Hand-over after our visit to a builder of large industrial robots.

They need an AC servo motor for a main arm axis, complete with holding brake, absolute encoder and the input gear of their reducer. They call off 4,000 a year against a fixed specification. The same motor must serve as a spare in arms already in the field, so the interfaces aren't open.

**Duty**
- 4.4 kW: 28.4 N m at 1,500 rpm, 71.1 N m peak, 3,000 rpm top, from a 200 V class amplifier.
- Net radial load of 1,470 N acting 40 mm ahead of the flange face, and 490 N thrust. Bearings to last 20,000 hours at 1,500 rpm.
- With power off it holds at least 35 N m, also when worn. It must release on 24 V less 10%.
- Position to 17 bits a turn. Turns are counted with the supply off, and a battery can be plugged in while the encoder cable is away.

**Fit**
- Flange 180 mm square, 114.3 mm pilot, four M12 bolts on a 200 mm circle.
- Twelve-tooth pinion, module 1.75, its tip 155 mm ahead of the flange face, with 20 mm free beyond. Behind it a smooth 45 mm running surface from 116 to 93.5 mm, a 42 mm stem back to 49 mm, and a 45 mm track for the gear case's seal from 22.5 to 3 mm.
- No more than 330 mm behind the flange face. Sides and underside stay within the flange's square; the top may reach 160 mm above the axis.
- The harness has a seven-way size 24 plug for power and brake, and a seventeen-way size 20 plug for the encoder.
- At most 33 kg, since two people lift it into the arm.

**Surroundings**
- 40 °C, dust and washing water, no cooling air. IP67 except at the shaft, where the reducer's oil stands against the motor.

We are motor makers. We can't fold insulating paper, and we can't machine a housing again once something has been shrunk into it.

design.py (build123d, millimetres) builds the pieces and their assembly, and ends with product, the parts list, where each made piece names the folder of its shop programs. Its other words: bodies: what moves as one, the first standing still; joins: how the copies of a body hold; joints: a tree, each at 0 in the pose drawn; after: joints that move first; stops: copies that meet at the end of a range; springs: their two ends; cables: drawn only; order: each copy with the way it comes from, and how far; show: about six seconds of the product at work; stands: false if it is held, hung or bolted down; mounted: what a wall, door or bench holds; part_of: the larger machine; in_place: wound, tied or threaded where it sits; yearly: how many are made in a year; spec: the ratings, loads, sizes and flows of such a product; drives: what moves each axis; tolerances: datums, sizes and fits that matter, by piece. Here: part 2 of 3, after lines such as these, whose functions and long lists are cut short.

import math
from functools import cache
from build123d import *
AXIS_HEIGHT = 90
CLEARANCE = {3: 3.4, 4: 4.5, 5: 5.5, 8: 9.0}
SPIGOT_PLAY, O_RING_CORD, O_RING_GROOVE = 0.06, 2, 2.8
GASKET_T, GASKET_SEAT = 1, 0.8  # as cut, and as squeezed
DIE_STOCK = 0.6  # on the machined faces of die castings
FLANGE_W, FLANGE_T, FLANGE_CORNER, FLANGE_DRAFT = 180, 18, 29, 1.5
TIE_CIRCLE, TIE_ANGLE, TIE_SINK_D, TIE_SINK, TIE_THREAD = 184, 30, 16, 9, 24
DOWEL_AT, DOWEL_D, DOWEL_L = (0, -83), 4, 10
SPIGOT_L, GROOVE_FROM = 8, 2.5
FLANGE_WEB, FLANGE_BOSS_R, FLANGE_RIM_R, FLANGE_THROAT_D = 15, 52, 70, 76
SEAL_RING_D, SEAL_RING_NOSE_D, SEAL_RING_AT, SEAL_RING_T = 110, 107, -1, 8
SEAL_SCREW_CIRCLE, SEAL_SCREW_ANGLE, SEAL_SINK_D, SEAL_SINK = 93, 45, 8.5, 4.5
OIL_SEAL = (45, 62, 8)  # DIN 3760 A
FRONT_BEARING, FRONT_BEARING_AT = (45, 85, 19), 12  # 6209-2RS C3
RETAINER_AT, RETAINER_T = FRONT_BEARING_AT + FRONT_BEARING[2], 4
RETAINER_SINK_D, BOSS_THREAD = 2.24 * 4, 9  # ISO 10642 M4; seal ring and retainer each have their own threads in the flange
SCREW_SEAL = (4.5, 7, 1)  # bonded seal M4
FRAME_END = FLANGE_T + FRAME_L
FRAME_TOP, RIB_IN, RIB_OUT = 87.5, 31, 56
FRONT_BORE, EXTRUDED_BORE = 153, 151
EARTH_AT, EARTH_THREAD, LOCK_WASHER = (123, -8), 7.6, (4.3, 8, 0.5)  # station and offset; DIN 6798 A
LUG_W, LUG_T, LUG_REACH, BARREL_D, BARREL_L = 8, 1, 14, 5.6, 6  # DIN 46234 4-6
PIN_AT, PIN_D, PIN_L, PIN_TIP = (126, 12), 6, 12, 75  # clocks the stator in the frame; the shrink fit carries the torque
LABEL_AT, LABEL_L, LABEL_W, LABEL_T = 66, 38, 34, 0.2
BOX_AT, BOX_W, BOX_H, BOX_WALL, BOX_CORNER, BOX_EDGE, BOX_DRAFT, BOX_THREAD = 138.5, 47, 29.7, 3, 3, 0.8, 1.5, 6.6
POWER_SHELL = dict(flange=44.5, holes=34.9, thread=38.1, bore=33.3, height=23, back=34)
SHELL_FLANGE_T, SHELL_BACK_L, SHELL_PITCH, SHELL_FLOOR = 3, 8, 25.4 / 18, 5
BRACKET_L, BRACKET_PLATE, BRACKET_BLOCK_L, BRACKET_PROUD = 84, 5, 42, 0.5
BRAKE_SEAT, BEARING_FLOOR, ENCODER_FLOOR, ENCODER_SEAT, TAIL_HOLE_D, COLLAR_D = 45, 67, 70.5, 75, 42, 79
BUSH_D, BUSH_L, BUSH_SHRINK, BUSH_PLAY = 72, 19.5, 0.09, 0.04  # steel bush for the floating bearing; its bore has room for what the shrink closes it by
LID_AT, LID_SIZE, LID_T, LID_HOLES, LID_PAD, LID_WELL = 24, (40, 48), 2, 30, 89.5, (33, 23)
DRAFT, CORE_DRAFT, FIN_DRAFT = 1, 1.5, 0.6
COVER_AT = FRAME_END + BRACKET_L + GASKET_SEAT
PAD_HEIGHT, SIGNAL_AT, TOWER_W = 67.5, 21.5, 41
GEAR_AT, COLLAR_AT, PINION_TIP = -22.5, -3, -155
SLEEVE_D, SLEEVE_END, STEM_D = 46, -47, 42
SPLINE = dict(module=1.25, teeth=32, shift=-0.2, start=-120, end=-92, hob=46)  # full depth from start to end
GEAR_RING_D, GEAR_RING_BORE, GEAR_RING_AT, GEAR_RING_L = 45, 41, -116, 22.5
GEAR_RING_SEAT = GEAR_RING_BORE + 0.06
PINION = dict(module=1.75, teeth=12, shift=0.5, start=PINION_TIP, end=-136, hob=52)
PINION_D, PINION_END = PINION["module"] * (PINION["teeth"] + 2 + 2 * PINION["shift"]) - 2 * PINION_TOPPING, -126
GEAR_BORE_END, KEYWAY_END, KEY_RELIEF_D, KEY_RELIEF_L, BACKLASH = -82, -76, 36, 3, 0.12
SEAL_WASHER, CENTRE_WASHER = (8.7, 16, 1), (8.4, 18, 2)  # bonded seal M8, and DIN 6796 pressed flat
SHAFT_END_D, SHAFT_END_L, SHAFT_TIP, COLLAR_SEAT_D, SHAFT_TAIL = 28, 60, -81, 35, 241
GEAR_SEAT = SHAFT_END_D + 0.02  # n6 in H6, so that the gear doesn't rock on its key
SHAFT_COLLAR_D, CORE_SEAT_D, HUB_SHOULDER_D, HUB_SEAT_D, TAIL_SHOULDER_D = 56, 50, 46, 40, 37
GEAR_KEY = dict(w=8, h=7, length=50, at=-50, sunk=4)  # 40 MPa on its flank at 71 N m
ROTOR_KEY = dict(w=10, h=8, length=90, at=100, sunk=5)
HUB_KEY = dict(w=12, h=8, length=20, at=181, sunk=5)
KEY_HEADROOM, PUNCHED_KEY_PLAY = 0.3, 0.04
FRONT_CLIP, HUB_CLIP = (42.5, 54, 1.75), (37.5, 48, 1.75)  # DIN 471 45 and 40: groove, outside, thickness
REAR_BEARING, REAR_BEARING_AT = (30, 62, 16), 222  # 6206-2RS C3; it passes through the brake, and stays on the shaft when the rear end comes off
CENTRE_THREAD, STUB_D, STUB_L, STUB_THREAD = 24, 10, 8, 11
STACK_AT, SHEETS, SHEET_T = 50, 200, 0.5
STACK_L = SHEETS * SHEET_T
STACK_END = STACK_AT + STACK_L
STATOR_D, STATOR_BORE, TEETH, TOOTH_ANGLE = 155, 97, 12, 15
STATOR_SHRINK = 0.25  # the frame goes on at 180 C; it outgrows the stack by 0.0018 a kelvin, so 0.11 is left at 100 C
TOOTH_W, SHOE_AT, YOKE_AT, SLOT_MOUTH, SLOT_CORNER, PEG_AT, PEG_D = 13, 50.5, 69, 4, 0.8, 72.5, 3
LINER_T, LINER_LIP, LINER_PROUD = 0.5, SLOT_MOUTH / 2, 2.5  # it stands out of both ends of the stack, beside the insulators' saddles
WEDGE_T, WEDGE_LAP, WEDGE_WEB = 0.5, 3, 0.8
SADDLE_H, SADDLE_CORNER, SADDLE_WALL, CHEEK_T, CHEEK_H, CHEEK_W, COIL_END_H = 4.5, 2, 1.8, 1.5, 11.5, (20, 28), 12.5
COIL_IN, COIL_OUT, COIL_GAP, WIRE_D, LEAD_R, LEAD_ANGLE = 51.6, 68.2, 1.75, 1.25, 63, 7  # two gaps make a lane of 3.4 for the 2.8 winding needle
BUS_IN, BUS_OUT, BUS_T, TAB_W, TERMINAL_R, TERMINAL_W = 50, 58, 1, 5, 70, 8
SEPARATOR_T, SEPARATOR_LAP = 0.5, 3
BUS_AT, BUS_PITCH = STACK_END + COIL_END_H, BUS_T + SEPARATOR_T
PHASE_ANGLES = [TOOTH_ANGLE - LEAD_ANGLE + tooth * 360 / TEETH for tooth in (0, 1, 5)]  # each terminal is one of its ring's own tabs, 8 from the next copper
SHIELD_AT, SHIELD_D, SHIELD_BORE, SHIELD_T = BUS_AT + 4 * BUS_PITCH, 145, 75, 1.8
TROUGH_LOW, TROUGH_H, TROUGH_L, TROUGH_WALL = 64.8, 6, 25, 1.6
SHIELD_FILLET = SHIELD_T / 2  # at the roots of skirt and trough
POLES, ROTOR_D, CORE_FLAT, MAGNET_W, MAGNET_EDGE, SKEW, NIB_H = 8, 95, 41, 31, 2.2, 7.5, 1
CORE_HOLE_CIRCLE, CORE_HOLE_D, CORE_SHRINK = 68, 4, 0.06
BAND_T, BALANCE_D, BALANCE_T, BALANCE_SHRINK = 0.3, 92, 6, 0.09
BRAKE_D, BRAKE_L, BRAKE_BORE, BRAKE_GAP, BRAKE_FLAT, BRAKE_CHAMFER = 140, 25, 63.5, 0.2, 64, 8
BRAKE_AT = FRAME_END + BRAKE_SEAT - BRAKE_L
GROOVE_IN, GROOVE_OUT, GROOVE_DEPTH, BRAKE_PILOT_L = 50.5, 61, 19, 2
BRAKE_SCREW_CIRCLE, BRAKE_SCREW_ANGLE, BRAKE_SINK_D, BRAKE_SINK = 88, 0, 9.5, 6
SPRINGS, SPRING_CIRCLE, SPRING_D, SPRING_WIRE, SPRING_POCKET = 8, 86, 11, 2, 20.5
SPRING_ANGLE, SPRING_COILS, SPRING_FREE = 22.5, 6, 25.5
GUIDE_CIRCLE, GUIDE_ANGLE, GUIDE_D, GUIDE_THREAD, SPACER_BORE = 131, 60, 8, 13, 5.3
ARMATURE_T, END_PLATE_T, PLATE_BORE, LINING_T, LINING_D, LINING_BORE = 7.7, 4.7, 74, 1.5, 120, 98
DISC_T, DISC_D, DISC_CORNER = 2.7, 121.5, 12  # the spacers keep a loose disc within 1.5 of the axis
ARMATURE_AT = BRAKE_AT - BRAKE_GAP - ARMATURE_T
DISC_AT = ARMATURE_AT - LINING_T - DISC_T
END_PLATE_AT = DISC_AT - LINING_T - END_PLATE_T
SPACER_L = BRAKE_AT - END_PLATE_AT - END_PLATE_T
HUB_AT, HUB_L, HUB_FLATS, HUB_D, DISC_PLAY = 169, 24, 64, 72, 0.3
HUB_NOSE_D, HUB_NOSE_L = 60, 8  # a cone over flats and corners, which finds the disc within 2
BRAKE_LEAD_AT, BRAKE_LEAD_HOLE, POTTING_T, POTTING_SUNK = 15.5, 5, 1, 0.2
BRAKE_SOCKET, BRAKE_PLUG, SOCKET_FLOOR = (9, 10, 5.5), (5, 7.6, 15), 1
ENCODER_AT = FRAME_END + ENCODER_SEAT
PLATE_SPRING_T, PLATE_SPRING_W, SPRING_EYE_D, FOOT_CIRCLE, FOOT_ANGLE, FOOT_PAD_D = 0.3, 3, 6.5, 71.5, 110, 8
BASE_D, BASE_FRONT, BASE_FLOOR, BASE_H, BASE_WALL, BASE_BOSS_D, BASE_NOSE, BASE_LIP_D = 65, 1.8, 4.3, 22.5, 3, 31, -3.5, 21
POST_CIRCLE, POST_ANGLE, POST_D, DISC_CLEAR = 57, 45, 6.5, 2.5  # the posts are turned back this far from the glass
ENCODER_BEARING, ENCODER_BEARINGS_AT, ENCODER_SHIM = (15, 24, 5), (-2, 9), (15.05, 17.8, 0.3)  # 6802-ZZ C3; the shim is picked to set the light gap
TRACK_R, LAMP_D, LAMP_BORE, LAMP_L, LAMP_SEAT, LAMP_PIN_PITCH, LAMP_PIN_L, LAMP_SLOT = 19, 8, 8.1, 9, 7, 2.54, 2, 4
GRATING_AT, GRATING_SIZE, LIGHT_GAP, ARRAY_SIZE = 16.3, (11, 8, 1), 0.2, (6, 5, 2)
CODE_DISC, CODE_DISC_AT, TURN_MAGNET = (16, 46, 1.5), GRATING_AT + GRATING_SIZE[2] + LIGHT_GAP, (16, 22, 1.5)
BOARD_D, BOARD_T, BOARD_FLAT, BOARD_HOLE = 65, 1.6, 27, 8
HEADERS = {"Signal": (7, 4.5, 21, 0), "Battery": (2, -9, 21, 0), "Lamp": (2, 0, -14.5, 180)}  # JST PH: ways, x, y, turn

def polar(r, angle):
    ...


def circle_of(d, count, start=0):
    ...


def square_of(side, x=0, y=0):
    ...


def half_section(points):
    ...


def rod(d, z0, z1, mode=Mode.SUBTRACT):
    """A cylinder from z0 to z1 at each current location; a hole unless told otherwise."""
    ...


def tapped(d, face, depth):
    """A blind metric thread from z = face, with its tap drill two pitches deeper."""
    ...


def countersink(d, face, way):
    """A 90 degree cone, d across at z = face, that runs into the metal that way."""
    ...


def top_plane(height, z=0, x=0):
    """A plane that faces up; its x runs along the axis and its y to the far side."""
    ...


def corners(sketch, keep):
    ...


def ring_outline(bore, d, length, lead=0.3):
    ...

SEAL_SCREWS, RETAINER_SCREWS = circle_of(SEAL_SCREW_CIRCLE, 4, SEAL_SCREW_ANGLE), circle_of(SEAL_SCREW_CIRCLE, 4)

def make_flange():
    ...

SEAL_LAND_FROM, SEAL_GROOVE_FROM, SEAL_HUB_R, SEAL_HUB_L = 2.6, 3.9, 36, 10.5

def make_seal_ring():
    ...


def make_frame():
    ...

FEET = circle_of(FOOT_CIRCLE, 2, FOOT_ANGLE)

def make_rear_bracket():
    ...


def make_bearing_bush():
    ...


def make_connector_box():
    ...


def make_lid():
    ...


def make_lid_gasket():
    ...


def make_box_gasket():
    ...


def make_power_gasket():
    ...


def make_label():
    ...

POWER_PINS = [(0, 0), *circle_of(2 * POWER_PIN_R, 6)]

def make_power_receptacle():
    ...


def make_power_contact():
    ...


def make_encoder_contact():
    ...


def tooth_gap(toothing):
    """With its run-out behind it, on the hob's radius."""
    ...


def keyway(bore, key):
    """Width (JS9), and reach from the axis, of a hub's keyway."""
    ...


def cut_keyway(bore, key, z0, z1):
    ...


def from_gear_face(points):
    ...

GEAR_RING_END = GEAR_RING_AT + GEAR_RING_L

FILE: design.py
GEAR_OUTSIDE = from_gear_face([
    (PINION_D / 2 - 1.5, PINION_TIP), (PINION_D / 2, PINION_TIP + 1.5), (PINION_D / 2, PINION_END), (GEAR_RING_BORE / 2 - 2.5, GEAR_RING_AT - 0.5), (GEAR_RING_SEAT / 2, GEAR_RING_AT + 0.5),
    (GEAR_RING_SEAT / 2, GEAR_RING_END), (STEM_D / 2, GEAR_RING_END), (STEM_D / 2, SLEEVE_END - 2), (SLEEVE_D / 2, SLEEVE_END), (SLEEVE_D / 2, GEAR_AT - 7),
    (SLEEVE_D / 2 - 0.25, GEAR_AT - 6), (SLEEVE_D / 2 - 0.25, GEAR_AT - 0.3), (SLEEVE_D / 2 - 0.55, GEAR_AT)])
GEAR_INSIDE = from_gear_face([
    (SHAFT_END_D / 2 + 0.5, GEAR_AT), (SHAFT_END_D / 2, GEAR_AT - 0.5), (SHAFT_END_D / 2, KEYWAY_END), (KEY_RELIEF_D / 2, KEYWAY_END), (KEY_RELIEF_D / 2, KEYWAY_END - KEY_RELIEF_L),
    (SHAFT_END_D / 2, KEYWAY_END - KEY_RELIEF_L), (SHAFT_END_D / 2, GEAR_BORE_END), (CLEARANCE[8] / 2, GEAR_BORE_END), (CLEARANCE[8] / 2, PINION_TIP)])


def make_input_gear():
    with BuildPart() as gear:
        revolve(half_section(GEAR_OUTSIDE + GEAR_INSIDE), Axis.Z)
        for toothing in (PINION, SPLINE):
            gap = tooth_gap(toothing)
            with PolarLocations(0, toothing["teeth"], 180 / toothing["teeth"]):
                add(gap, mode=Mode.SUBTRACT)
        cut_keyway(SHAFT_END_D, GEAR_KEY, KEYWAY_END - GEAR_AT - 1, 0)
    return gear.part


GEAR_RING = ring_outline(GEAR_RING_BORE, GEAR_RING_D, GEAR_RING_L, 0.5)
SEAL_COLLAR = ring_outline(COLLAR_SEAT_D + 0.03, OIL_SEAL[0], COLLAR_AT - GEAR_AT)


def make_gear_ring():
    with BuildPart() as ring:
        revolve(half_section(GEAR_RING), Axis.Z)
    return ring.part


def make_seal_collar():
    """Spaces the gear from the shaft's shoulder, and is the track for the gear case's own seal."""
    with BuildPart() as collar:
        revolve(half_section(SEAL_COLLAR), Axis.Z)
    return collar.part


# ---------------------------------------------------------------- standard parts

def plain_ring(bore, d, length):
    with BuildPart() as ring:
        with BuildSketch():
            Circle(d / 2)
            Circle(bore / 2, mode=Mode.SUBTRACT)
        extrude(amount=length)
    return ring.part


def make_cap_screw(d, length):
    """ISO 4762."""
    head, key = {3: (5.5, 2.5), 4: (7, 3), 5: (8.5, 4), 8: (13, 6)}[d]
    with BuildPart() as screw:
        revolve(half_section([(0, -length), (0.4 * d, -length), (d / 2, 0.1 * d - length), (d / 2, 0), (head / 2, 0), (head / 2, 0.9 * d), (head / 2 - 0.1 * d, d), (0, d)]), Axis.Z)
        with BuildSketch(Plane.XY.offset(d)):
            RegularPolygon(key / 2, 6, major_radius=False)
        extrude(amount=-0.55 * d, mode=Mode.SUBTRACT)
    return screw.part


def make_button_screw(d, length):
    """ISO 7380."""
    head, height, key = 1.9 * d, 0.55 * d, 0.6 * d
    with BuildPart() as screw:
        with BuildSketch(Plane.XZ):
            with BuildLine():
                Polyline((0.35 * d, height), (0, height), (0, -length), (0.4 * d, -length), (d / 2, 0.1 * d - length), (d / 2, 0), (head / 2, 0), (head / 2, 0.08 * d))
                RadiusArc((head / 2, 0.08 * d), (0.35 * d, height), -d)
            make_face()
        revolve(axis=Axis.Z)
        with BuildSketch(Plane.XY.offset(height)):
            RegularPolygon(key / 2, 6, major_radius=False)
        extrude(amount=-0.35 * d, mode=Mode.SUBTRACT)
    return screw.part


def make_countersunk_screw(d, length):
    """ISO 10642."""
    with BuildPart() as screw:
        revolve(half_section([(0, -length), (0.4 * d, -length), (d / 2, 0.1 * d - length), (d / 2, -0.62 * d), (1.12 * d, 0), (0, 0)]), Axis.Z)
        with BuildSketch():
            RegularPolygon(0.31 * d, 6, major_radius=False)
        extrude(amount=-0.4 * d, mode=Mode.SUBTRACT)
    return screw.part


def make_dowel():
    r = DOWEL_D / 2
    with BuildPart() as dowel:
        revolve(half_section([(0, 0), (r - 0.4, 0), (r, 0.4), (r, DOWEL_L - 0.4), (r - 0.4, DOWEL_L), (0, DOWEL_L)]), Axis.Z)
    return dowel.part


def make_o_ring(bore):
    with BuildPart() as ring:
        Torus((bore + O_RING_CORD) / 2, O_RING_CORD / 2)
    return ring.part


def make_key(key):
    """DIN 6885 A, lying along Z with its floor at x = 0."""
    with BuildPart() as part:
        with BuildSketch(Plane.YZ):
            SlotOverall(key["length"], key["w"], rotation=90)
        extrude(amount=key["h"])
    return part.part


def make_circlip(groove, outside, thickness):
    """DIN 471."""
    with BuildPart() as clip:
        with BuildSketch():
            with Locations((0, -0.8)):
                Circle(outside / 2 - 1.5)
            with Locations(*[(x, groove / 2 + 2.8) for x in (-4.5, 4.5)]):
                Circle(3)
                Circle(1.25, mode=Mode.SUBTRACT)
            Circle(groove / 2, mode=Mode.SUBTRACT)
            Rectangle(3.4, outside, align=(Align.CENTER, Align.MIN), mode=Mode.SUBTRACT)
        extrude(amount=thickness)
    return clip.part


def raceway(bearing):
    """Pitch radius, ball radius and the radii of the two rings' shoulders."""
    bore, outside, _ = bearing
    pitch, ball = (bore + outside) / 4, 0.15 * (outside - bore)
    return pitch, ball, pitch - 0.6 * ball, pitch + 0.6 * ball


def make_inner_ring(bearing):
    pitch, ball, shoulder, _ = raceway(bearing)
    with BuildPart() as ring:
        revolve(half_section(ring_outline(bearing[0], 2 * shoulder, bearing[2], 0.6)), Axis.Z)
        with Locations((0, 0, bearing[2] / 2)):
            with PolarLocations(pitch, 8):
                Sphere(ball, rotation=(0, 90, 0))
    return ring.part


def make_outer_ring(bearing):
    """With both seals."""
    pitch, ball, inner, shoulder = raceway(bearing)
    with BuildPart() as ring:
        revolve(half_section(ring_outline(2 * shoulder, bearing[1], bearing[2], 0.6)), Axis.Z)
        for z in (0.7, bearing[2] - 1.7):
            revolve(half_section([(inner + 0.1, z), (shoulder + 0.5, z), (shoulder + 0.5, z + 1), (inner + 0.1, z + 1)]), Axis.Z)
        with Locations((0, 0, bearing[2] / 2)):
            Torus(pitch, ball + 0.03, mode=Mode.SUBTRACT)
    return ring.part


def make_oil_seal():
    lip, r, width = OIL_SEAL[0] / 2 - 0.05, OIL_SEAL[1] / 2, OIL_SEAL[2]
    with BuildPart() as seal:
        revolve(half_section([(r - 1.8, 0), (r, 0), (r, width - 0.6), (r - 0.6, width), (lip + 1, width), (lip + 1, 4), (lip, 2.2), (lip + 1, 0.8), (lip + 3.2, 0.8),
                              (lip + 3.2, 3.5), (lip + 2.4, width - 1.6), (r - 1.8, width - 1.6)]), Axis.Z)
    return seal.part


def make_wave_washer():
    """Five waves, 3.5 high when free, press with 200 N in the gap behind the floating bearing."""
    gap, thickness, preload = BEARING_FLOOR + FRAME_END - REAR_BEARING_AT - REAR_BEARING[2], 0.5, 0.2
    wave = lambda r: Edge.make_spline([(*polar(r, a), (gap - thickness) / 2 + ((gap - thickness) / 2 + preload) * math.cos(math.radians(5 * a))) for a in range(0, 360, 9)], periodic=True)
    with BuildPart() as washer:
        add(Solid.extrude(Face.make_surface_from_curves(wave(REAR_BEARING[1] / 2 - 5.5), wave(REAR_BEARING[1] / 2 - 0.5)), (0, 0, thickness)))
    return washer.part


def make_earth_lug():
    """Its barrel points along +Y."""
    with BuildPart() as lug:
        with BuildSketch():
            Circle(LUG_W / 2)
            Rectangle(LUG_W / 2, LUG_REACH - BARREL_L + 1, align=(Align.CENTER, Align.MIN))
            Circle(LOCK_WASHER[0] / 2, mode=Mode.SUBTRACT)
        extrude(amount=LUG_T)
        with Locations(Plane(origin=(0, 0, BARREL_D / 2 + 0.1), z_dir=(0, 1, 0))):
            rod(BARREL_D, LUG_REACH - BARREL_L, LUG_REACH, Mode.ADD)
    return lug.part


def make_spring_pin():
    """ISO 8752, closed to the size of its hole."""
    with BuildPart() as pin:
        revolve(half_section(ring_outline(PIN_D - 2.4, PIN_D, PIN_L, 0.4)), Axis.Z)
        Box(PIN_D, 0.5, PIN_L, align=(Align.MIN, Align.CENTER, Align.MIN), mode=Mode.SUBTRACT)
    return pin.part


def block(size):
    with BuildPart() as part:
        Box(*size, align=(Align.CENTER, Align.CENTER, Align.MIN))
    return part.part


def brake_plug_outline(grow=0):
    with BuildSketch() as outline:
        Rectangle(BRAKE_PLUG[0] + grow, BRAKE_PLUG[1] + grow)
        Rectangle(BRAKE_PLUG[0] / 2 + 1, 2, align=(Align.MIN, Align.CENTER))  # key and latch
    return outline.sketch


def make_brake_socket():
    """Its mouth faces +Z, and its leads come in from -X."""
    with BuildPart() as socket:
        add(block(BRAKE_SOCKET))
        with BuildSketch(Plane.XY.offset(SOCKET_FLOOR)):
            add(brake_plug_outline())
        extrude(amount=BRAKE_SOCKET[2], mode=Mode.SUBTRACT)
    return socket.part


def make_brake_plug():
    with BuildPart() as plug:
        extrude(brake_plug_outline(0.04), BRAKE_PLUG[2])
    return plug.part


def make_header(ways):
    """JST PH, side entry; its pins stand on y = 0 and its mouth faces +Y."""
    with BuildPart() as header:
        with Locations((0, -1.35, 0)):
            Box(2 * ways + 1.9, 7.6, 4.8, align=(Align.CENTER, Align.MIN, Align.MIN))
        with Locations((0, 1.4, 0.6)):
            Box(2 * ways + 0.6, 5, 3.6, align=(Align.CENTER, Align.MIN, Align.MIN), mode=Mode.SUBTRACT)
            Box(1.6, 5, 5, align=(Align.CENTER, Align.MIN, Align.MIN), mode=Mode.SUBTRACT)  # keyway
    return header.part


def make_plug(ways):
    with BuildPart() as plug:
        with Locations((0, 1.4, 0.6)):
            Box(2 * ways + 0.64, 6.85, 3.6, align=(Align.CENTER, Align.MIN, Align.MIN))
            Box(1.4, 6.85, 4.2, align=(Align.CENTER, Align.MIN, Align.MIN))  # key
    return plug.part


# ---------------------------------------------------------------- stator

def slot_corner(along, across, side):
    """A point given along and across one of the two teeth beside the slot on the X axis."""
    x, y = polar(along, TOOTH_ANGLE)
    dx, dy = polar(across, TOOTH_ANGLE - 90)
    return x + dx, side * (y + dy)


def slot_outline(inset=0, lip=SLOT_MOUTH / 2):
    """From the lip of one shoe round the slot to the lip of the other."""
    shoe, wall, yoke, half = SHOE_AT + inset, TOOTH_W / 2 + inset, YOKE_AT - inset, math.radians(TOOTH_ANGLE)
    side = [(shoe, shoe * math.tan(half) - lip / math.cos(half)), (shoe, wall), (yoke, wall)]
    return [slot_corner(*p, 1) for p in side] + [(yoke / math.cos(half), 0)] + [slot_corner(*p, -1) for p in side[::-1]]


def stator_slot():
    with BuildSketch() as slot:
        Polygon((STATOR_BORE / 2 - 3, -SLOT_MOUTH / 2), *slot_outline()[::-1], (STATOR_BORE / 2 - 3, SLOT_MOUTH / 2), align=None)
        fillet(corners(slot, lambda x, y: abs(y) > SLOT_MOUTH or x > YOKE_AT), SLOT_CORNER)
    return slot.sketch


@cache
def stator_section():
    with BuildSketch() as section:
        Circle((STATOR_D + STATOR_SHRINK) / 2)
        Circle(STATOR_BORE / 2, mode=Mode.SUBTRACT)
        with PolarLocations(0, TEETH):
            add(stator_slot(), mode=Mode.SUBTRACT)
        with PolarLocations(PEG_AT, TEETH, TOOTH_ANGLE):
            Circle(PEG_D / 2, mode=Mode.SUBTRACT)
        with Locations((PIN_AT[1], PIN_TIP - 0.2)):
            RectangleRounded(PIN_D + 0.1, PIN_L, 0.2, align=(Align.CENTER, Align.MIN), mode=Mode.SUBTRACT)
    return section.sketch


def make_stator_lamination():
    with BuildPart() as lamination:
        extrude(stator_section(), SHEET_T)
    return lamination.part


LINER_L = STACK_L + 2 * LINER_PROUD


def make_slot_liner():
    with BuildPart() as liner:
        with BuildSketch():
            with BuildLine():
                outer = FilletPolyline(*slot_outline(0, LINER_LIP), radius=SLOT_CORNER)
                inner = FilletPolyline(*slot_outline(LINER_T, LINER_LIP), radius=SLOT_CORNER - LINER_T)
                Line(outer @ 0, inner @ 0)
                Line(outer @ 1, inner @ 1)
            make_face()
        extrude(amount=LINER_L, dir=(0, 0, 1))
    return liner.part


def make_slot_wedge():
    """Slid in after winding: its wings lap the liner's lips and shut the slot, and its web parts the two phases."""
    low, half = SHOE_AT + LINER_T, math.radians(TOOTH_ANGLE)
    high, tip, end = low + WEDGE_T, low * math.tan(half) - LINER_LIP / math.cos(half) - WEDGE_LAP, (YOKE_AT - LINER_T) / math.cos(half) - 0.5
    side = lambda way: [slot_corner(low, tip, way), slot_corner(high, tip, way), (high / math.cos(half) - WEDGE_WEB / 2 * math.tan(half), way * WEDGE_WEB / 2), (end, way * WEDGE_WEB / 2)]
    with BuildPart() as wedge:
        with BuildSketch():
            Polygon((low / math.cos(half), 0), *side(-1), *side(1)[::-1], align=None)
        extrude(amount=LINER_L, dir=(0, 0, 1))
    return wedge.part


def make_tooth_insulator():
    """Lies on the end of the tooth on the X axis, with its peg in the yoke; the liners stand up beside its saddle and inside its cheeks."""
    with BuildPart() as insulator:
        with BuildSketch(Plane.YZ.offset(SHOE_AT - 0.5)) as saddle:
            Trapezoid(TOOTH_W, SADDLE_H, 90 - DRAFT, align=(Align.CENTER, Align.MIN))
            fillet(saddle.vertices().group_by(Axis.Y)[-1], SADDLE_CORNER)
        extrude(amount=YOKE_AT - SHOE_AT + 1)
        with BuildSketch():
            for along, width in zip((SHOE_AT - CHEEK_T / 2, YOKE_AT + CHEEK_T / 2), CHEEK_W):
                with Locations((along, 0)):
                    RectangleRounded(CHEEK_T, width, 0.5)
        extrude(amount=CHEEK_H, taper=DRAFT)
        with BuildSketch():
            with Locations((YOKE_AT + CHEEK_T / 2, 0)):
                RectangleRounded(PEG_AT + 2.3 - YOKE_AT, 8, 0.5, align=(Align.MIN, Align.CENTER))
        extrude(amount=SADDLE_WALL, taper=2)
        with BuildSketch():
            with Locations(((SHOE_AT + YOKE_AT) / 2, 0)):
                RectangleRounded(YOKE_AT - SHOE_AT - 1, TOOTH_W - 2 * SADDLE_WALL, 1)
        extrude(amount=SADDLE_H - SADDLE_WALL, taper=3, mode=Mode.SUBTRACT)
        with Locations((PEG_AT, 0)):
            Cone(PEG_D / 2 - 0.2, PEG_D / 2 - 0.05, 4, align=(Align.CENTER, Align.CENTER, Align.MAX))
    return insulator.part


def make_coil():
    """On the tooth on the X axis; its two ends stand out at the rear."""
    # 55 turns of 1.33 over the enamel, where square layers of 12, 12, 12, 11, 8 and 4 have room; drawn as one solid
    with BuildPart() as coil:
        for along in (COIL_IN, COIL_OUT):
            with BuildSketch(Plane.YZ.offset(along)):
                with Locations((0, STACK_L / 2)):
                    RectangleRounded(2 * (along * math.tan(math.radians(TOOTH_ANGLE)) - COIL_GAP), STACK_L + 2 * COIL_END_H, 7)
        loft()
        with BuildSketch(Plane.YZ.offset(COIL_IN - 1)):
            with Locations((0, STACK_L / 2)):
                RectangleRounded(TOOTH_W + 2 * LINER_T, STACK_L + 2 * SADDLE_H, SADDLE_CORNER)
        extrude(amount=COIL_OUT - COIL_IN + 2, mode=Mode.SUBTRACT)
        with Locations(polar(LEAD_R, LEAD_ANGLE), polar(LEAD_R, -LEAD_ANGLE)):
            rod(WIRE_D, STACK_L + COIL_END_H - 2, SHIELD_AT - STACK_AT, Mode.ADD)
    return coil.part


def bus_ring(tabs, first, terminal):
    with BuildPart() as ring:
        with BuildSketch() as outline:
            Circle(BUS_OUT)
            with PolarLocations(LEAD_R - 4, tabs, first):
                SlotCenterToCenter(8, TAB_W)
            if terminal:
                RectangleRounded(TERMINAL_R, TERMINAL_W, 1.5, align=(Align.MIN, Align.CENTER))
            fillet(corners(outline, lambda x, y: abs(math.hypot(x, y) - BUS_OUT) < 0.01 and abs(y) > 0.01), 1)
            Circle(BUS_IN, mode=Mode.SUBTRACT)
            with PolarLocations(LEAD_R, tabs, first):
                Circle(WIRE_D / 2 + 0.1, mode=Mode.SUBTRACT)
        extrude(amount=BUS_T)
    return ring.part


def make_phase_ring():
    return bus_ring(TEETH // 3, 0, terminal=True)


def make_star_ring():
    return bus_ring(TEETH, TOOTH_ANGLE + LEAD_ANGLE, terminal=False)


def make_ring_separator():
    return plain_ring(2 * (BUS_IN - SEPARATOR_LAP), 2 * (BUS_OUT + SEPARATOR_LAP), SEPARATOR_T)


def make_winding_shield():
    """Keeps the brake's dust off the bus rings. Its trough carries the brake's supply leads and their socket over the disc's edge, to under the lid."""
    skirt, way = BUS_IN - SEPARATOR_LAP - 0.15, BRAKE_SOCKET[1]
    with BuildPart() as shield:
        with BuildSketch():
            Circle(SHIELD_D / 2)
            Circle(SHIELD_BORE / 2, mode=Mode.SUBTRACT)
        extrude(amount=SHIELD_T)
        with BuildSketch(Plane.XY.offset(SHIELD_T)):
            with Locations((0, TROUGH_LOW)):
                RectangleRounded(way + 2 * TROUGH_WALL, TROUGH_H, 0.5, align=(Align.CENTER, Align.MIN))
        extrude(amount=TROUGH_L - SHIELD_T, taper=FIN_DRAFT)
        fillet(shield.edges(Select.LAST).group_by(Axis.Z)[0], SHIELD_FILLET)
        with BuildSketch():
            with Locations((0, TROUGH_LOW + TROUGH_WALL)):
                Rectangle(way, 2 * TROUGH_H, align=(Align.CENTER, Align.MIN))
        extrude(amount=TROUGH_L, taper=-FIN_DRAFT, mode=Mode.SUBTRACT)
        revolve(half_section([(skirt, 0), (skirt - SHIELD_T, 0), (skirt - SHIELD_T + 0.15, BUS_AT - SHIELD_AT), (skirt - 0.15, BUS_AT - SHIELD_AT)]), Axis.Z)  # pilots in the separators
        fillet([root for root in shield.edges().filter_by(GeomType.CIRCLE).filter_by_position(Axis.Z, -0.01, 0.01) if SHIELD_BORE / 2 + 1 < root.radius < BUS_IN], SHIELD_FILLET)
        with PolarLocations(LEAD_R, 1, TOOTH_ANGLE + LEAD_ANGLE + 2 * 360 / TEETH):  # two pegs straddle a tab of the star ring
            with GridLocations(0, TAB_W + 2.6, 1, 2):
                Cone(1, 1.2, 2, align=(Align.CENTER, Align.CENTER, Align.MAX))
    return shield.part


# ---------------------------------------------------------------- rotor

FRONT_SEAT, REAR_SEAT, SEAL_TRACK = FRONT_BEARING[0] + 0.01, REAR_BEARING[0] + 0.01, OIL_SEAL[0] - 0.04
CLIP_GROOVES = [(FRONT_CLIP[0], FRONT_BEARING_AT - FRONT_CLIP[2] - 0.1, FRONT_BEARING_AT), (HUB_CLIP[0], HUB_AT + HUB_L, HUB_AT + HUB_L + HUB_CLIP[2] + 0.1)]
SHAFT_STEP = SHAFT_TIP + SHAFT_END_L
SHAFT_FRONT = [(GEAR_SEAT / 2 - 1, SHAFT_TIP), (GEAR_SEAT / 2, SHAFT_TIP + 1.5), (GEAR_SEAT / 2, SHAFT_STEP), (COLLAR_SEAT_D / 2, SHAFT_STEP + 4),
               (COLLAR_SEAT_D / 2, COLLAR_AT), (SEAL_TRACK / 2 - 0.6, COLLAR_AT), (SEAL_TRACK / 2, COLLAR_AT + 1.2),
               (SEAL_TRACK / 2, FRONT_BEARING_AT - 1), (FRONT_SEAT / 2, FRONT_BEARING_AT - 0.5), (FRONT_SEAT / 2, RETAINER_AT), (SHAFT_COLLAR_D / 2 - 0.5, RETAINER_AT), (SHAFT_COLLAR_D / 2, RETAINER_AT + 0.5)]
SHAFT_REAR = [(REAR_SEAT / 2 - 1, SHAFT_TAIL), (REAR_SEAT / 2, SHAFT_TAIL - 1.5), (REAR_SEAT / 2, REAR_BEARING_AT), (TAIL_SHOULDER_D / 2, REAR_BEARING_AT), (TAIL_SHOULDER_D / 2, HUB_AT + HUB_L + 6),
              (HUB_SEAT_D / 2, HUB_AT + HUB_L + 4.5), (HUB_SEAT_D / 2, HUB_AT), (HUB_SHOULDER_D / 2, HUB_AT), (HUB_SHOULDER_D / 2, STACK_END + BALANCE_T + 3), (CORE_SEAT_D / 2, STACK_END + BALANCE_T + 1),
              (CORE_SEAT_D / 2, STACK_AT - BALANCE_T), (SHAFT_COLLAR_D / 2, STACK_AT - BALANCE_T)]
SHAFT_KEYS = [(SHAFT_END_D, GEAR_KEY), (CORE_SEAT_D, ROTOR_KEY), (HUB_SEAT_D, HUB_KEY)]


def make_shaft():
    """Its z is the station."""
    with BuildPart() as shaft:
        revolve(half_section([(0, SHAFT_TIP), *SHAFT_FRONT, *SHAFT_REAR[::-1], (0, SHAFT_TAIL)]), Axis.Z)
        for d, z0, z1 in CLIP_GROOVES:
            revolve(half_section([(d / 2, z0), (d, z0), (d, z1), (d / 2, z1)]), Axis.Z, mode=Mode.SUBTRACT)
        for d, key in SHAFT_KEYS:
            with Locations((d / 2 - key["sunk"], 0, key["at"])):
                add(make_key(key), mode=Mode.SUBTRACT)
        tapped(8, SHAFT_TIP, CENTRE_THREAD)
        rod(STUB_D, SHAFT_TAIL - STUB_L - 2, SHAFT_TAIL)
        tapped(4, SHAFT_TAIL - STUB_L - 2, -STUB_THREAD)
    return shaft.part


@cache
def rotor_section():
    """The poles stand half the skew off the keyway, so that a sheet turned over gives the other half."""
    corner = CORE_FLAT / math.cos(math.pi / POLES)
    width, reach = keyway(CORE_SEAT_D, ROTOR_KEY)
    with BuildSketch() as section:
        RegularPolygon(corner, POLES, rotation=(SKEW + 360 / POLES) / 2)
        with PolarLocations(corner - 1, POLES, (SKEW + 360 / POLES) / 2):
            RectangleRounded(2 * (NIB_H + 1), 2.4, 0.4)
        Circle((CORE_SEAT_D - CORE_SHRINK) / 2, mode=Mode.SUBTRACT)
        RectangleRounded(reach, width + PUNCHED_KEY_PLAY, 0.3, align=(Align.MIN, Align.CENTER), mode=Mode.SUBTRACT)
        with PolarLocations(CORE_HOLE_CIRCLE / 2, 4, 45):
            Circle(CORE_HOLE_D / 2, mode=Mode.SUBTRACT)
    return section.sketch


def make_rotor_lamination():
    with BuildPart() as lamination:
        extrude(rotor_section(), SHEET_T)
    return lamination.part


def make_magnet():
    """Flat below, crowned above; it lies on x = 0."""
    with BuildPart() as magnet:
        with BuildSketch():
            with BuildLine():
                Polyline((MAGNET_EDGE, -MAGNET_W / 2), (0, -MAGNET_W / 2), (0, MAGNET_W / 2), (MAGNET_EDGE, MAGNET_W / 2))
                ThreePointArc((MAGNET_EDGE, MAGNET_W / 2), (ROTOR_D / 2 - CORE_FLAT, 0), (MAGNET_EDGE, -MAGNET_W / 2))
            make_face()
        extrude(amount=STACK_L / 2 - 0.2, dir=(0, 0, 1))
    return magnet.part


BALANCE_RING = ring_outline(CORE_SEAT_D - BALANCE_SHRINK, BALANCE_D, BALANCE_T, 0.5)


def make_balance_ring():
    with BuildPart() as ring:
        revolve(half_section(BALANCE_RING), Axis.Z)
    return ring.part


def make_bearing_retainer():
    with BuildPart() as retainer:
        with BuildSketch():
            Circle(FLANGE_BOSS_R)
            Circle(FLANGE_THROAT_D / 2, mode=Mode.SUBTRACT)
        extrude(amount=RETAINER_T)
        with Locations(*RETAINER_SCREWS):
            rod(CLEARANCE[4], 0, RETAINER_T)
            countersink(RETAINER_SINK_D, RETAINER_T, -1)
    return retainer.part


# ---------------------------------------------------------------- brake

BRAKE_PILOT_R = (BUSH_D - SPIGOT_PLAY) / 2
BRAKE_THROAT = [(BRAKE_BORE / 2 + 1, 0), (BRAKE_BORE / 2, 1), (BRAKE_BORE / 2, BRAKE_L + BRAKE_PILOT_L)]
BRAKE_FRONT = [(BRAKE_D / 2 - 0.5, 0), (BRAKE_D / 2, 0.5), (BRAKE_D / 2, BRAKE_L - BRAKE_CHAMFER)]
BRAKE_BACK = [(BRAKE_PILOT_R - 0.5, BRAKE_L + BRAKE_PILOT_L), (BRAKE_PILOT_R, BRAKE_L + BRAKE_PILOT_L - 0.5), (BRAKE_PILOT_R, BRAKE_L), (BRAKE_D / 2 - BRAKE_CHAMFER, BRAKE_L), (BRAKE_D / 2, BRAKE_L - BRAKE_CHAMFER)]
GUIDES, BRAKE_SCREWS = circle_of(GUIDE_CIRCLE, 3, GUIDE_ANGLE), circle_of(BRAKE_SCREW_CIRCLE, 4, BRAKE_SCREW_ANGLE)


def make_brake_body():
    with BuildPart() as body:
        revolve(half_section([*BRAKE_FRONT, *BRAKE_BACK[-2::-1], *BRAKE_THROAT[::-1]]), Axis.Z)
        add(plain_ring(2 * GROOVE_IN, 2 * GROOVE_OUT, GROOVE_DEPTH), mode=Mode.SUBTRACT)
        split(bisect_by=top_plane(BRAKE_FLAT), keep=Keep.BOTTOM)
        with Locations(top_plane(BRAKE_FLAT, BRAKE_LEAD_AT)):
            rod(BRAKE_LEAD_HOLE, GROOVE_OUT - BRAKE_FLAT - 1, 0)
        with Locations(*circle_of(SPRING_CIRCLE, SPRINGS, SPRING_ANGLE)):
            rod(SPRING_D + 0.5, 0, SPRING_POCKET)
        with Locations(*BRAKE_SCREWS):
            rod(CLEARANCE[5], 0, BRAKE_L)
            rod(BRAKE_SINK_D, 0, BRAKE_SINK)
        with Locations(*GUIDES):
            tapped(5, 0, GUIDE_THREAD)
    return body.part


def brake_plate(thickness, guided):
    with BuildPart() as plate:
        with BuildSketch():
            Circle(BRAKE_D / 2)
            split(bisect_by=Plane.ZX.offset(BRAKE_FLAT), keep=Keep.BOTTOM)
            Circle(PLATE_BORE / 2, mode=Mode.SUBTRACT)
            with PolarLocations(BRAKE_SCREW_CIRCLE / 2 - 5, 4, BRAKE_SCREW_ANGLE):  # the screws that fix the finished brake pass here
                SlotCenterToCenter(10, BRAKE_SINK_D, mode=Mode.SUBTRACT)
            if guided:
                with PolarLocations(GUIDE_CIRCLE / 2 + 5, 3, GUIDE_ANGLE):
                    SlotCenterToCenter(10, GUIDE_D + 0.3, mode=Mode.SUBTRACT)
            else:
                with Locations(*GUIDES):
                    Circle(CLEARANCE[5] / 2, mode=Mode.SUBTRACT)
        extrude(amount=thickness)
    return plate.part


def make_armature():
    return brake_plate(ARMATURE_T, guided=True)


def make_end_plate():
    return brake_plate(END_PLATE_T, guided=False)


def make_brake_disc():
    with BuildPart() as disc:
        with BuildSketch():
            Circle(DISC_D / 2)
            RectangleRounded(HUB_FLATS + DISC_PLAY, HUB_FLATS + DISC_PLAY, DISC_CORNER, mode=Mode.SUBTRACT)
            with Locations(*BRAKE_SCREWS):
                Circle(BRAKE_SINK_D / 2, mode=Mode.SUBTRACT)
        extrude(amount=DISC_T)
    return disc.part


HUB_BLANK = ring_outline(HUB_SEAT_D + 0.03, HUB_D, HUB_L, 0.8)
HUB_NOSE = [(HUB_NOSE_D / 2, HUB_L), (HUB_D / 2, HUB_L - HUB_NOSE_L)]


def make_brake_hub():
    with BuildPart() as hub:
        revolve(half_section([*HUB_BLANK[:3], *HUB_NOSE[::-1], *HUB_BLANK[5:]]), Axis.Z)
        with BuildSketch():
            Rectangle(HUB_FLATS, HUB_FLATS)
        extrude(amount=HUB_L, mode=Mode.INTERSECT)
        cut_keyway(HUB_SEAT_D, HUB_KEY, 0, HUB_L)
    return hub.part


def make_brake_spacer():
    return plain_ring(SPACER_BORE, GUIDE_D, SPACER_L)


def make_brake_spring():
    return plain_ring(SPRING_D - 2 * SPRING_WIRE, SPRING_D, SPRING_POCKET + BRAKE_GAP)


# ---------------------------------------------------------------- encoder

POSTS = circle_of(POST_CIRCLE, 4, POST_ANGLE)
SPRING_POSTS, SPRING_POST_H, POST_THREAD = circle_of(POST_CIRCLE, 2, FOOT_ANGLE - 90), 11, 7.2

BEARING_POCKET_R = ENCODER_BEARING[1] / 2 + 0.01  # H7; the outer rings are bonded in
DISC_ROOM_R = CODE_DISC[1] / 2 + DISC_CLEAR
BASE_BORE = [(DISC_ROOM_R, BASE_H), (DISC_ROOM_R, GRATING_AT), (BEARING_POCKET_R + 0.4, GRATING_AT), (BEARING_POCKET_R, GRATING_AT - 0.6), (BEARING_POCKET_R, ENCODER_BEARINGS_AT[0]),
             (BASE_LIP_D / 2, ENCODER_BEARINGS_AT[0]), (BASE_LIP_D / 2, BASE_NOSE)]


def lamp_well():
    """Cored under the lamp's seat, with a slot through which its leads leave."""
    with BuildPart() as well:
        with BuildSketch(Plane.XY.offset(GRATING_AT + DIE_STOCK)):
            with Locations((0, -TRACK_R)):
                Circle(LAMP_D / 2 - 0.4)
                Rectangle(LAMP_SLOT, LAMP_D, align=(Align.CENTER, Align.MAX))
        extrude(amount=BASE_FLOOR - GRATING_AT - DIE_STOCK, taper=2)
    return well.part


@cache
def encoder_base_casting():
    r, boss, low = BASE_D / 2, BASE_BOSS_D / 2, (Align.CENTER, Align.CENTER, Align.MIN)
    rim, deck, pocket, lip = BASE_H + DIE_STOCK, GRATING_AT + DIE_STOCK, ENCODER_BEARINGS_AT[0] + DIE_STOCK, BASE_LIP_D / 2 - DIE_STOCK
    with BuildPart() as casting:
        revolve(half_section([(lip - 0.2, BASE_NOSE), (boss - 0.4, BASE_NOSE), (boss, BASE_FRONT), (r, BASE_FRONT), (r - 0.4, rim), (r - BASE_WALL + 0.7, rim), (r - BASE_WALL, BASE_FLOOR),
                              (boss, BASE_FLOOR), (boss - 0.5, deck), (BEARING_POCKET_R - 0.5, deck), (BEARING_POCKET_R - 1.2, pocket), (lip, pocket)]), Axis.Z)
        with Locations(*[(x, y, BASE_FLOOR) for x, y in POSTS]):
            Cone(POST_D / 2 + 0.5, POST_D / 2, rim - BASE_FLOOR, align=low)
        with Locations(*[(x, y, BASE_FRONT) for x, y in SPRING_POSTS]):
            Cone(POST_D / 2 + 0.4, POST_D / 2, SPRING_POST_H - BASE_FRONT, align=low)
            Cone(POST_D / 2, POST_D / 2 + 0.2, BASE_FRONT - PLATE_SPRING_T + DIE_STOCK, align=(Align.CENTER, Align.CENTER, Align.MAX))
        with Locations((0, -TRACK_R, BASE_FLOOR)):
            Cone(LAMP_D / 2 + 2.5, LAMP_D / 2 + 2, deck - BASE_FLOOR, align=low)
        add(lamp_well(), mode=Mode.SUBTRACT)
    return casting.part


def make_encoder_base():
    """The board's seat, the grating's seat and the bearings' pocket are turned in one chucking."""
    r = BASE_D / 2
    with BuildPart() as base:
        add(encoder_base_casting())
        revolve(half_section([(0, BASE_NOSE), *BASE_BORE[::-1], (r, BASE_H), (r, BASE_H + 2), (0, BASE_H + 2)]), Axis.Z, mode=Mode.SUBTRACT)
        revolve(half_section([(BASE_BOSS_D / 2 + 2, PLATE_SPRING_T), (r, PLATE_SPRING_T), (r, -1), (BASE_BOSS_D / 2 + 2, -1)]), Axis.Z, mode=Mode.SUBTRACT)
        with Locations((0, -TRACK_R)):
            rod(LAMP_BORE, LAMP_SEAT, GRATING_AT)
        with Locations(*POSTS):
            tapped(3, BASE_H, -POST_THREAD)
        with Locations(*SPRING_POSTS):
            tapped(3, PLATE_SPRING_T, POST_THREAD)
    return base.part


def make_plate_spring():
    """Stiff about the axis; it gives along it and across it, so the motor's lengths and run-out don't reach the disc."""
    with BuildPart() as spring:
        with BuildSketch() as outline:
            Circle((POST_CIRCLE + PLATE_SPRING_W) / 2)
            Circle((POST_CIRCLE - PLATE_SPRING_W) / 2, mode=Mode.SUBTRACT)
            with Locations(*SPRING_POSTS):
                Circle(SPRING_EYE_D / 2)
            with PolarLocations((POST_CIRCLE + FOOT_CIRCLE) / 4, 2, FOOT_ANGLE):
                SlotCenterToCenter((FOOT_CIRCLE - POST_CIRCLE) / 2, SPRING_EYE_D)
            fillet(corners(outline, lambda x, y: abs(abs(2 * math.hypot(x, y) - POST_CIRCLE) - PLATE_SPRING_W) < 0.01 and abs(y) > 1), 1.5)
            with Locations(*SPRING_POSTS, *FEET):
                Circle(CLEARANCE[3] / 2, mode=Mode.SUBTRACT)
        extrude(amount=PLATE_SPRING_T)
    return spring.part


SPACER_AT = ENCODER_BEARINGS_AT[0] + ENCODER_BEARING[2]
ENCODER_SPACER = ring_outline(BASE_LIP_D, ENCODER_BEARING[1] - 0.1, ENCODER_BEARINGS_AT[1] - SPACER_AT, 0.3)


def make_encoder_spacer():
    with BuildPart() as spacer:
        revolve(half_section(ENCODER_SPACER), Axis.Z)
    return spacer.part


SHIM_AT = ENCODER_BEARINGS_AT[1] + ENCODER_BEARING[2]
CODE_JOURNAL, CODE_SHOULDER, CODE_SINK = ENCODER_AT + SHIM_AT + ENCODER_SHIM[2] - SHAFT_TAIL, ENCODER_AT + CODE_DISC_AT - SHAFT_TAIL, 10
CODE_TOP, JOURNAL_R, CODE_RIM_R = CODE_SHOULDER + CODE_DISC[2] + TURN_MAGNET[2], (ENCODER_BEARING[0] + 0.01) / 2, TURN_MAGNET[1] / 2
CODE_STUB_R = (STUB_D - 0.01) / 2
CODE_SEAT_R = CODE_DISC[0] / 2 - 0.15  # room to centre the disc's track before its glue sets
CODE_HUB_FRONT = [(STUB_D / 2 - 0.5, -STUB_L), (CODE_STUB_R, 0.5 - STUB_L), (CODE_STUB_R, 0), (JOURNAL_R - 0.4, 0), (JOURNAL_R, 0.8), (JOURNAL_R, CODE_JOURNAL),
                  (ENCODER_SHIM[1] / 2, CODE_JOURNAL), (ENCODER_SHIM[1] / 2, CODE_JOURNAL + 0.5), (CODE_RIM_R, CODE_JOURNAL + 1.5), (CODE_RIM_R, CODE_SHOULDER)]
CODE_HUB_REAR = [(CODE_SEAT_R - 0.3, CODE_TOP), (CODE_SEAT_R, CODE_TOP - 0.3), (CODE_SEAT_R, CODE_SHOULDER), (CODE_RIM_R, CODE_SHOULDER)]


def make_code_hub():
    """The encoder's spindle; z = 0 lies on the shaft's tail."""
    with BuildPart() as hub:
        revolve(half_section([(0, -STUB_L), *CODE_HUB_FRONT, *CODE_HUB_REAR[-2::-1], (0, CODE_TOP)]), Axis.Z)
        rod(CLEARANCE[4], -STUB_L, CODE_TOP)
        rod(BOARD_HOLE, CODE_TOP - CODE_SINK, CODE_TOP)
    return hub.part


def make_lamp():
    with BuildPart() as lamp:
        rod(LAMP_D, 0, LAMP_L, Mode.ADD)
        fillet(lamp.edges().group_by(Axis.Z)[-1], 0.4)
        with GridLocations(LAMP_PIN_PITCH, 0, 2, 1):
            rod(0.5, -LAMP_PIN_L, 0, Mode.ADD)
    return lamp.part


def make_encoder_board():
    with BuildPart() as board:
        with BuildSketch():
            Circle(BOARD_D / 2)
            split(bisect_by=Plane.ZX.offset(-BOARD_FLAT))
            with Locations(*POSTS):
                Circle(1.6, mode=Mode.SUBTRACT)
            Circle(BOARD_HOLE / 2, mode=Mode.SUBTRACT)  # the hub's screw goes in here
        extrude(amount=BOARD_T)
    return board.part


# ---------------------------------------------------------------- places

def station(x, turn=0):
    """On the axis, with the piece's Z rearward."""
    return Location(Plane(origin=(x, 0, AXIS_HEIGHT), x_dir=(0, 1, 0), z_dir=(1, 0, 0))) * Rot(0, 0, turn)


def facing_front(x, turn=0):
    return station(x, turn) * Rot(180, 0, 0)


def on_top(x, y, height):
    return Location((x, y, AXIS_HEIGHT + height))


def from_rear(x, points):
    return [station(x) * Pos(*p) for p in points]


def from_front(x, points):
    return [station(x) * Pos(*p) * Rot(180, 0, 0) for p in points]


def key_place(d, key):
    return station(key["at"]) * Pos(d / 2 - key["sunk"], 0)


def header_place(name):
    _, x, y, turn = HEADERS[name]
    return station(BOARD_AT + BOARD_T) * Pos(x, y) * Rot(0, 0, turn)


BOX_FOOT = FRAME_TOP + GASKET_SEAT
POWER_FOOT = BOX_FOOT + BOX_H + GASKET_SEAT
SIGNAL_X, SIGNAL_FOOT = COVER_AT + SIGNAL_AT, PAD_HEIGHT + GASKET_SEAT
LID_X, LID_FOOT = FRAME_END + LID_AT, LID_PAD + GASKET_SEAT
SQUEEZE = (GASKET_T - GASKET_SEAT) / 2
BOARD_AT = ENCODER_AT + BASE_H
BOSS_END = FRAME_END + BRACKET_BLOCK_L
PLAIN_WASHER, SPRING_WASHER = (8.4, 15, 1.6), (8.1, 12.7, 2)  # ISO 7092 and DIN 7980, M8
TIES = circle_of(TIE_CIRCLE, 4, TIE_ANGLE)
TOOTH_ANGLES = [TOOTH_ANGLE + k * 360 / TEETH for k in range(TEETH)]
SPRING_PLACES = circle_of(SPRING_CIRCLE, SPRINGS, SPRING_ANGLE)
SOCKET_X, SOCKET_FOOT = SHIELD_AT + TROUGH_L - BRAKE_SOCKET[0] / 2, TROUGH_LOW + TROUGH_WALL - 0.15
O_RING_AT = GROOVE_FROM + O_RING_GROOVE / 2

if __name__ == "__main__":
    stator_lamination, rotor_lamination, magnet = make_stator_lamination(), make_rotor_lamination(), make_magnet()
    slot_liner, slot_wedge, tooth_insulator, coil = make_slot_liner(), make_slot_wedge(), make_tooth_insulator(), make_coil()
    phase_ring, ring_separator, balance_ring = make_phase_ring(), make_ring_separator(), make_balance_ring()
    brake_spring, brake_spacer, lining = make_brake_spring(), make_brake_spacer(), plain_ring(LINING_BORE, LINING_D, LINING_T)
    power_contact, encoder_contact = make_power_contact(), make_encoder_contact()
    frame_screw, bracket_bolt, seal_screw = make_cap_screw(8, 30), make_cap_screw(8, 65), make_cap_screw(4, 12)
    brake_screw, guide_screw, cover_screw = make_cap_screw(5, 30), make_button_screw(5, 30), make_cap_screw(4, 16)
    box_screw, small_screw, dowel = make_cap_screw(3, 40), make_cap_screw(3, 8), make_dowel()
    retainer_screw, spring_screw, foot_screw = make_countersunk_screw(4, 12), make_button_screw(3, 6), make_cap_screw(3, 5)
    small_inner, small_outer = plain_ring(ENCODER_BEARING[0], 17.9, ENCODER_BEARING[2]), plain_ring(18.3, *ENCODER_BEARING[1:])
    plain_washer, spring_washer = plain_ring(*PLAIN_WASHER), plain_ring(*SPRING_WASHER)
    screw_seal, receptacle_screw = plain_ring(*SCREW_SEAL), make_cap_screw(3, 10)
    small_header, small_plug = make_header(2), make_plug(2)
    assembly = Compound(children=[
        station(FLANGE_T) * make_frame(),  # Frame-1
        *[place * dowel for x in (FLANGE_T, FRAME_END) for place in from_rear(x - DOWEL_L / 2, [DOWEL_AT])],  # Dowel
        on_top(*PIN_AT, PIN_TIP) * make_spring_pin(),  # Stator pin-1
        on_top(LABEL_AT, 0, FRAME_TOP) * make_label(),  # Rating label-1
        *[station(STACK_AT + k * SHEET_T) * stator_lamination for k in range(SHEETS)],  # Stator lamination
        *[station(STACK_AT - LINER_PROUD, angle - TOOTH_ANGLE) * slot_liner for angle in TOOTH_ANGLES],  # Slot liner
        *[station(STACK_AT - LINER_PROUD, angle - TOOTH_ANGLE) * slot_wedge for angle in TOOTH_ANGLES],  # Slot wedge
        *[place * tooth_insulator for angle in TOOTH_ANGLES for place in (facing_front(STACK_AT, angle), station(STACK_END, angle))],  # Tooth insulator
        *[station(STACK_AT, angle) * coil for angle in TOOTH_ANGLES],  # Coil
        *[station(BUS_AT + k * BUS_PITCH) * ring_separator for k in range(4)],  # Ring separator
        *[station(BUS_AT + SEPARATOR_T + k * BUS_PITCH, angle) * phase_ring for k, angle in enumerate(PHASE_ANGLES)],  # Phase ring
        station(SHIELD_AT - BUS_T) * make_star_ring(),  # Star ring-1
        station(SHIELD_AT) * make_winding_shield(),  # Winding shield-1
        on_top(SOCKET_X, 0, SOCKET_FOOT) * make_brake_socket(),  # Brake socket-1

        station(0) * make_shaft(),  # Shaft-1
        key_place(CORE_SEAT_D, ROTOR_KEY) * make_key(ROTOR_KEY),  # Rotor key-1
        *[station(x) * balance_ring for x in (STACK_AT - BALANCE_T, STACK_END)],  # Balance ring
        *[station(STACK_AT + k * SHEET_T) * rotor_lamination for k in range(SHEETS // 2)],  # Rotor lamination
        *[facing_front(STACK_AT + (k + 1) * SHEET_T) * rotor_lamination for k in range(SHEETS // 2, SHEETS)],  # Rotor lamination
        *[station(STACK_AT + row * STACK_L / 2 + 0.1, k * 360 / POLES + SKEW * (0.5 - row)) * Pos(CORE_FLAT, 0) * magnet for row in (0, 1) for k in range(POLES)],  # Magnet
        station(STACK_AT) * plain_ring(ROTOR_D, ROTOR_D + 2 * BAND_T, STACK_L),  # Magnet band-1

        station(0) * make_flange(),  # Flange-1
        station(FLANGE_T + O_RING_AT) * make_o_ring(FRONT_BORE - 3),  # Flange O-ring-1
        *[place * frame_screw for place in from_front(TIE_SINK, TIES)],  # Frame screw
        station(FRONT_BEARING_AT) * make_inner_ring(FRONT_BEARING),  # Front bearing inner ring-1
        station(FRONT_BEARING_AT) * make_outer_ring(FRONT_BEARING),  # Front bearing outer ring-1
        station(FRONT_BEARING_AT - FRONT_CLIP[2]) * make_circlip(*FRONT_CLIP),  # Bearing circlip-1
        station(RETAINER_AT) * make_bearing_retainer(),  # Bearing retainer-1
        *[place * retainer_screw for place in from_rear(RETAINER_AT + RETAINER_T, RETAINER_SCREWS)],  # Retainer screw
        station(SEAL_RING_AT) * make_seal_ring(),  # Seal ring-1
        station(SEAL_RING_AT + SEAL_GROOVE_FROM + O_RING_GROOVE / 2) * make_o_ring(SEAL_RING_NOSE_D),  # Seal ring O-ring-1
        station(SEAL_RING_AT + 1) * make_oil_seal(),  # Oil seal-1
        *[place * screw_seal for place in from_front(SEAL_RING_AT + SEAL_SINK, SEAL_SCREWS)],  # Screw seal
        *[place * seal_screw for place in from_front(SEAL_RING_AT + SEAL_SINK - SCREW_SEAL[2], SEAL_SCREWS)],  # Seal ring screw

        key_place(SHAFT_END_D, GEAR_KEY) * make_key(GEAR_KEY),  # Gear key-1
        station(GEAR_AT) * make_seal_collar(),  # Seal collar-1
        station(GEAR_AT) * make_input_gear(),  # Input gear-1
        station(GEAR_RING_AT) * make_gear_ring(),  # Gear ring-1
        facing_front(PINION_TIP) * plain_ring(*SEAL_WASHER),  # Seal washer-1
        facing_front(PINION_TIP - SEAL_WASHER[2]) * plain_ring(*CENTRE_WASHER),  # Centre washer-1
        facing_front(PINION_TIP - SEAL_WASHER[2] - CENTRE_WASHER[2]) * make_cap_screw(8, 90),  # Centre bolt-1

        station(FRAME_END) * make_rear_bracket(),  # Rear bracket-1
        station(FRAME_END - O_RING_AT) * make_o_ring(STATOR_D - 3),  # Bracket O-ring-1
        *[place * plain_washer for place in from_rear(BOSS_END, TIES)],  # Plain washer
        *[place * spring_washer for place in from_rear(BOSS_END + PLAIN_WASHER[2], TIES)],  # Spring washer
        *[place * bracket_bolt for place in from_rear(BOSS_END + PLAIN_WASHER[2] + SPRING_WASHER[2], TIES)],  # Bracket bolt
        station(FRAME_END + BEARING_FLOOR - BUSH_L) * make_bearing_bush(),  # Bearing bush-1
        station(REAR_BEARING_AT) * make_inner_ring(REAR_BEARING),  # Rear bearing inner ring-1
        station(REAR_BEARING_AT) * make_outer_ring(REAR_BEARING),  # Rear bearing outer ring-1
        station(REAR_BEARING_AT + REAR_BEARING[2]) * make_wave_washer(),  # Wave washer-1

        station(BRAKE_AT) * make_brake_body(),  # Brake body-1
        station(BRAKE_AT + POTTING_T) * plain_ring(2 * GROOVE_IN + 0.2, 2 * GROOVE_OUT - 0.2, GROOVE_DEPTH - POTTING_T),  # Brake coil-1
        station(BRAKE_AT + POTTING_SUNK) * plain_ring(2 * GROOVE_IN, 2 * GROOVE_OUT, POTTING_T - POTTING_SUNK),  # Brake potting-1
        *[place * brake_screw for place in from_front(BRAKE_AT + BRAKE_SINK, BRAKE_SCREWS)],  # Brake screw
        *[place * brake_spring for place in from_rear(BRAKE_AT - BRAKE_GAP, SPRING_PLACES)],  # Brake spring
        station(ARMATURE_AT) * make_armature(),  # Armature-1
        station(DISC_AT) * make_brake_disc(),  # Brake disc-1
        *[station(x) * lining for x in (DISC_AT - LINING_T, DISC_AT + DISC_T)],  # Brake lining
        *[place * brake_spacer for place in from_rear(BRAKE_AT - SPACER_L, GUIDES)],  # Brake spacer
        station(END_PLATE_AT) * make_end_plate(),  # End plate-1
        *[place * guide_screw for place in from_front(END_PLATE_AT, GUIDES)],  # Guide screw
        key_place(HUB_SEAT_D, HUB_KEY) * make_key(HUB_KEY),  # Hub key-1
        station(HUB_AT) * make_brake_hub(),  # Brake hub-1
        station(HUB_AT + HUB_L) * make_circlip(*HUB_CLIP),  # Hub circlip-1
        on_top(SOCKET_X, 0, SOCKET_FOOT + SOCKET_FLOOR) * make_brake_plug(),  # Brake plug-1
        on_top(LID_X, 0, LID_PAD - SQUEEZE) * make_lid_gasket(),  # Lid gasket-1
        on_top(LID_X, 0, LID_FOOT) * make_lid(),  # Lid-1
        *[on_top(x, y, LID_FOOT + LID_T) * small_screw for x, y in square_of(LID_HOLES, LID_X)],  # Lid screw

        on_top(*EARTH_AT, FRAME_TOP) * make_earth_lug(),  # Earth lug-1
        on_top(*EARTH_AT, FRAME_TOP + LUG_T) * plain_ring(*LOCK_WASHER),  # Earth washer-1
        on_top(*EARTH_AT, FRAME_TOP + LUG_T + LOCK_WASHER[2]) * make_cap_screw(4, 8),  # Earth screw-1
        on_top(BOX_AT, 0, FRAME_TOP - SQUEEZE) * make_box_gasket(),  # Box gasket-1
        on_top(BOX_AT, 0, BOX_FOOT) * make_connector_box(),  # Connector box-1
        on_top(BOX_AT, 0, BOX_FOOT + BOX_H - SQUEEZE) * make_power_gasket(),  # Power gasket-1
        on_top(BOX_AT, 0, POWER_FOOT) * make_power_receptacle(),  # Power receptacle-1
        *[on_top(BOX_AT + x, y, POWER_FOOT) * power_contact for x, y in POWER_PINS],  # Power contact
        *[on_top(x, y, POWER_FOOT + SHELL_FLANGE_T) * box_screw for x, y in square_of(POWER_SHELL["holes"], BOX_AT)],  # Box screw

        station(ENCODER_AT) * make_encoder_base(),  # Encoder base-1
        station(ENCODER_AT) * make_plate_spring(),  # Plate spring-1
        *[place * spring_screw for place in from_front(ENCODER_AT, SPRING_POSTS)],  # Base screw
        *[place * foot_screw for place in from_rear(ENCODER_AT + PLATE_SPRING_T, FEET)],  # Foot screw
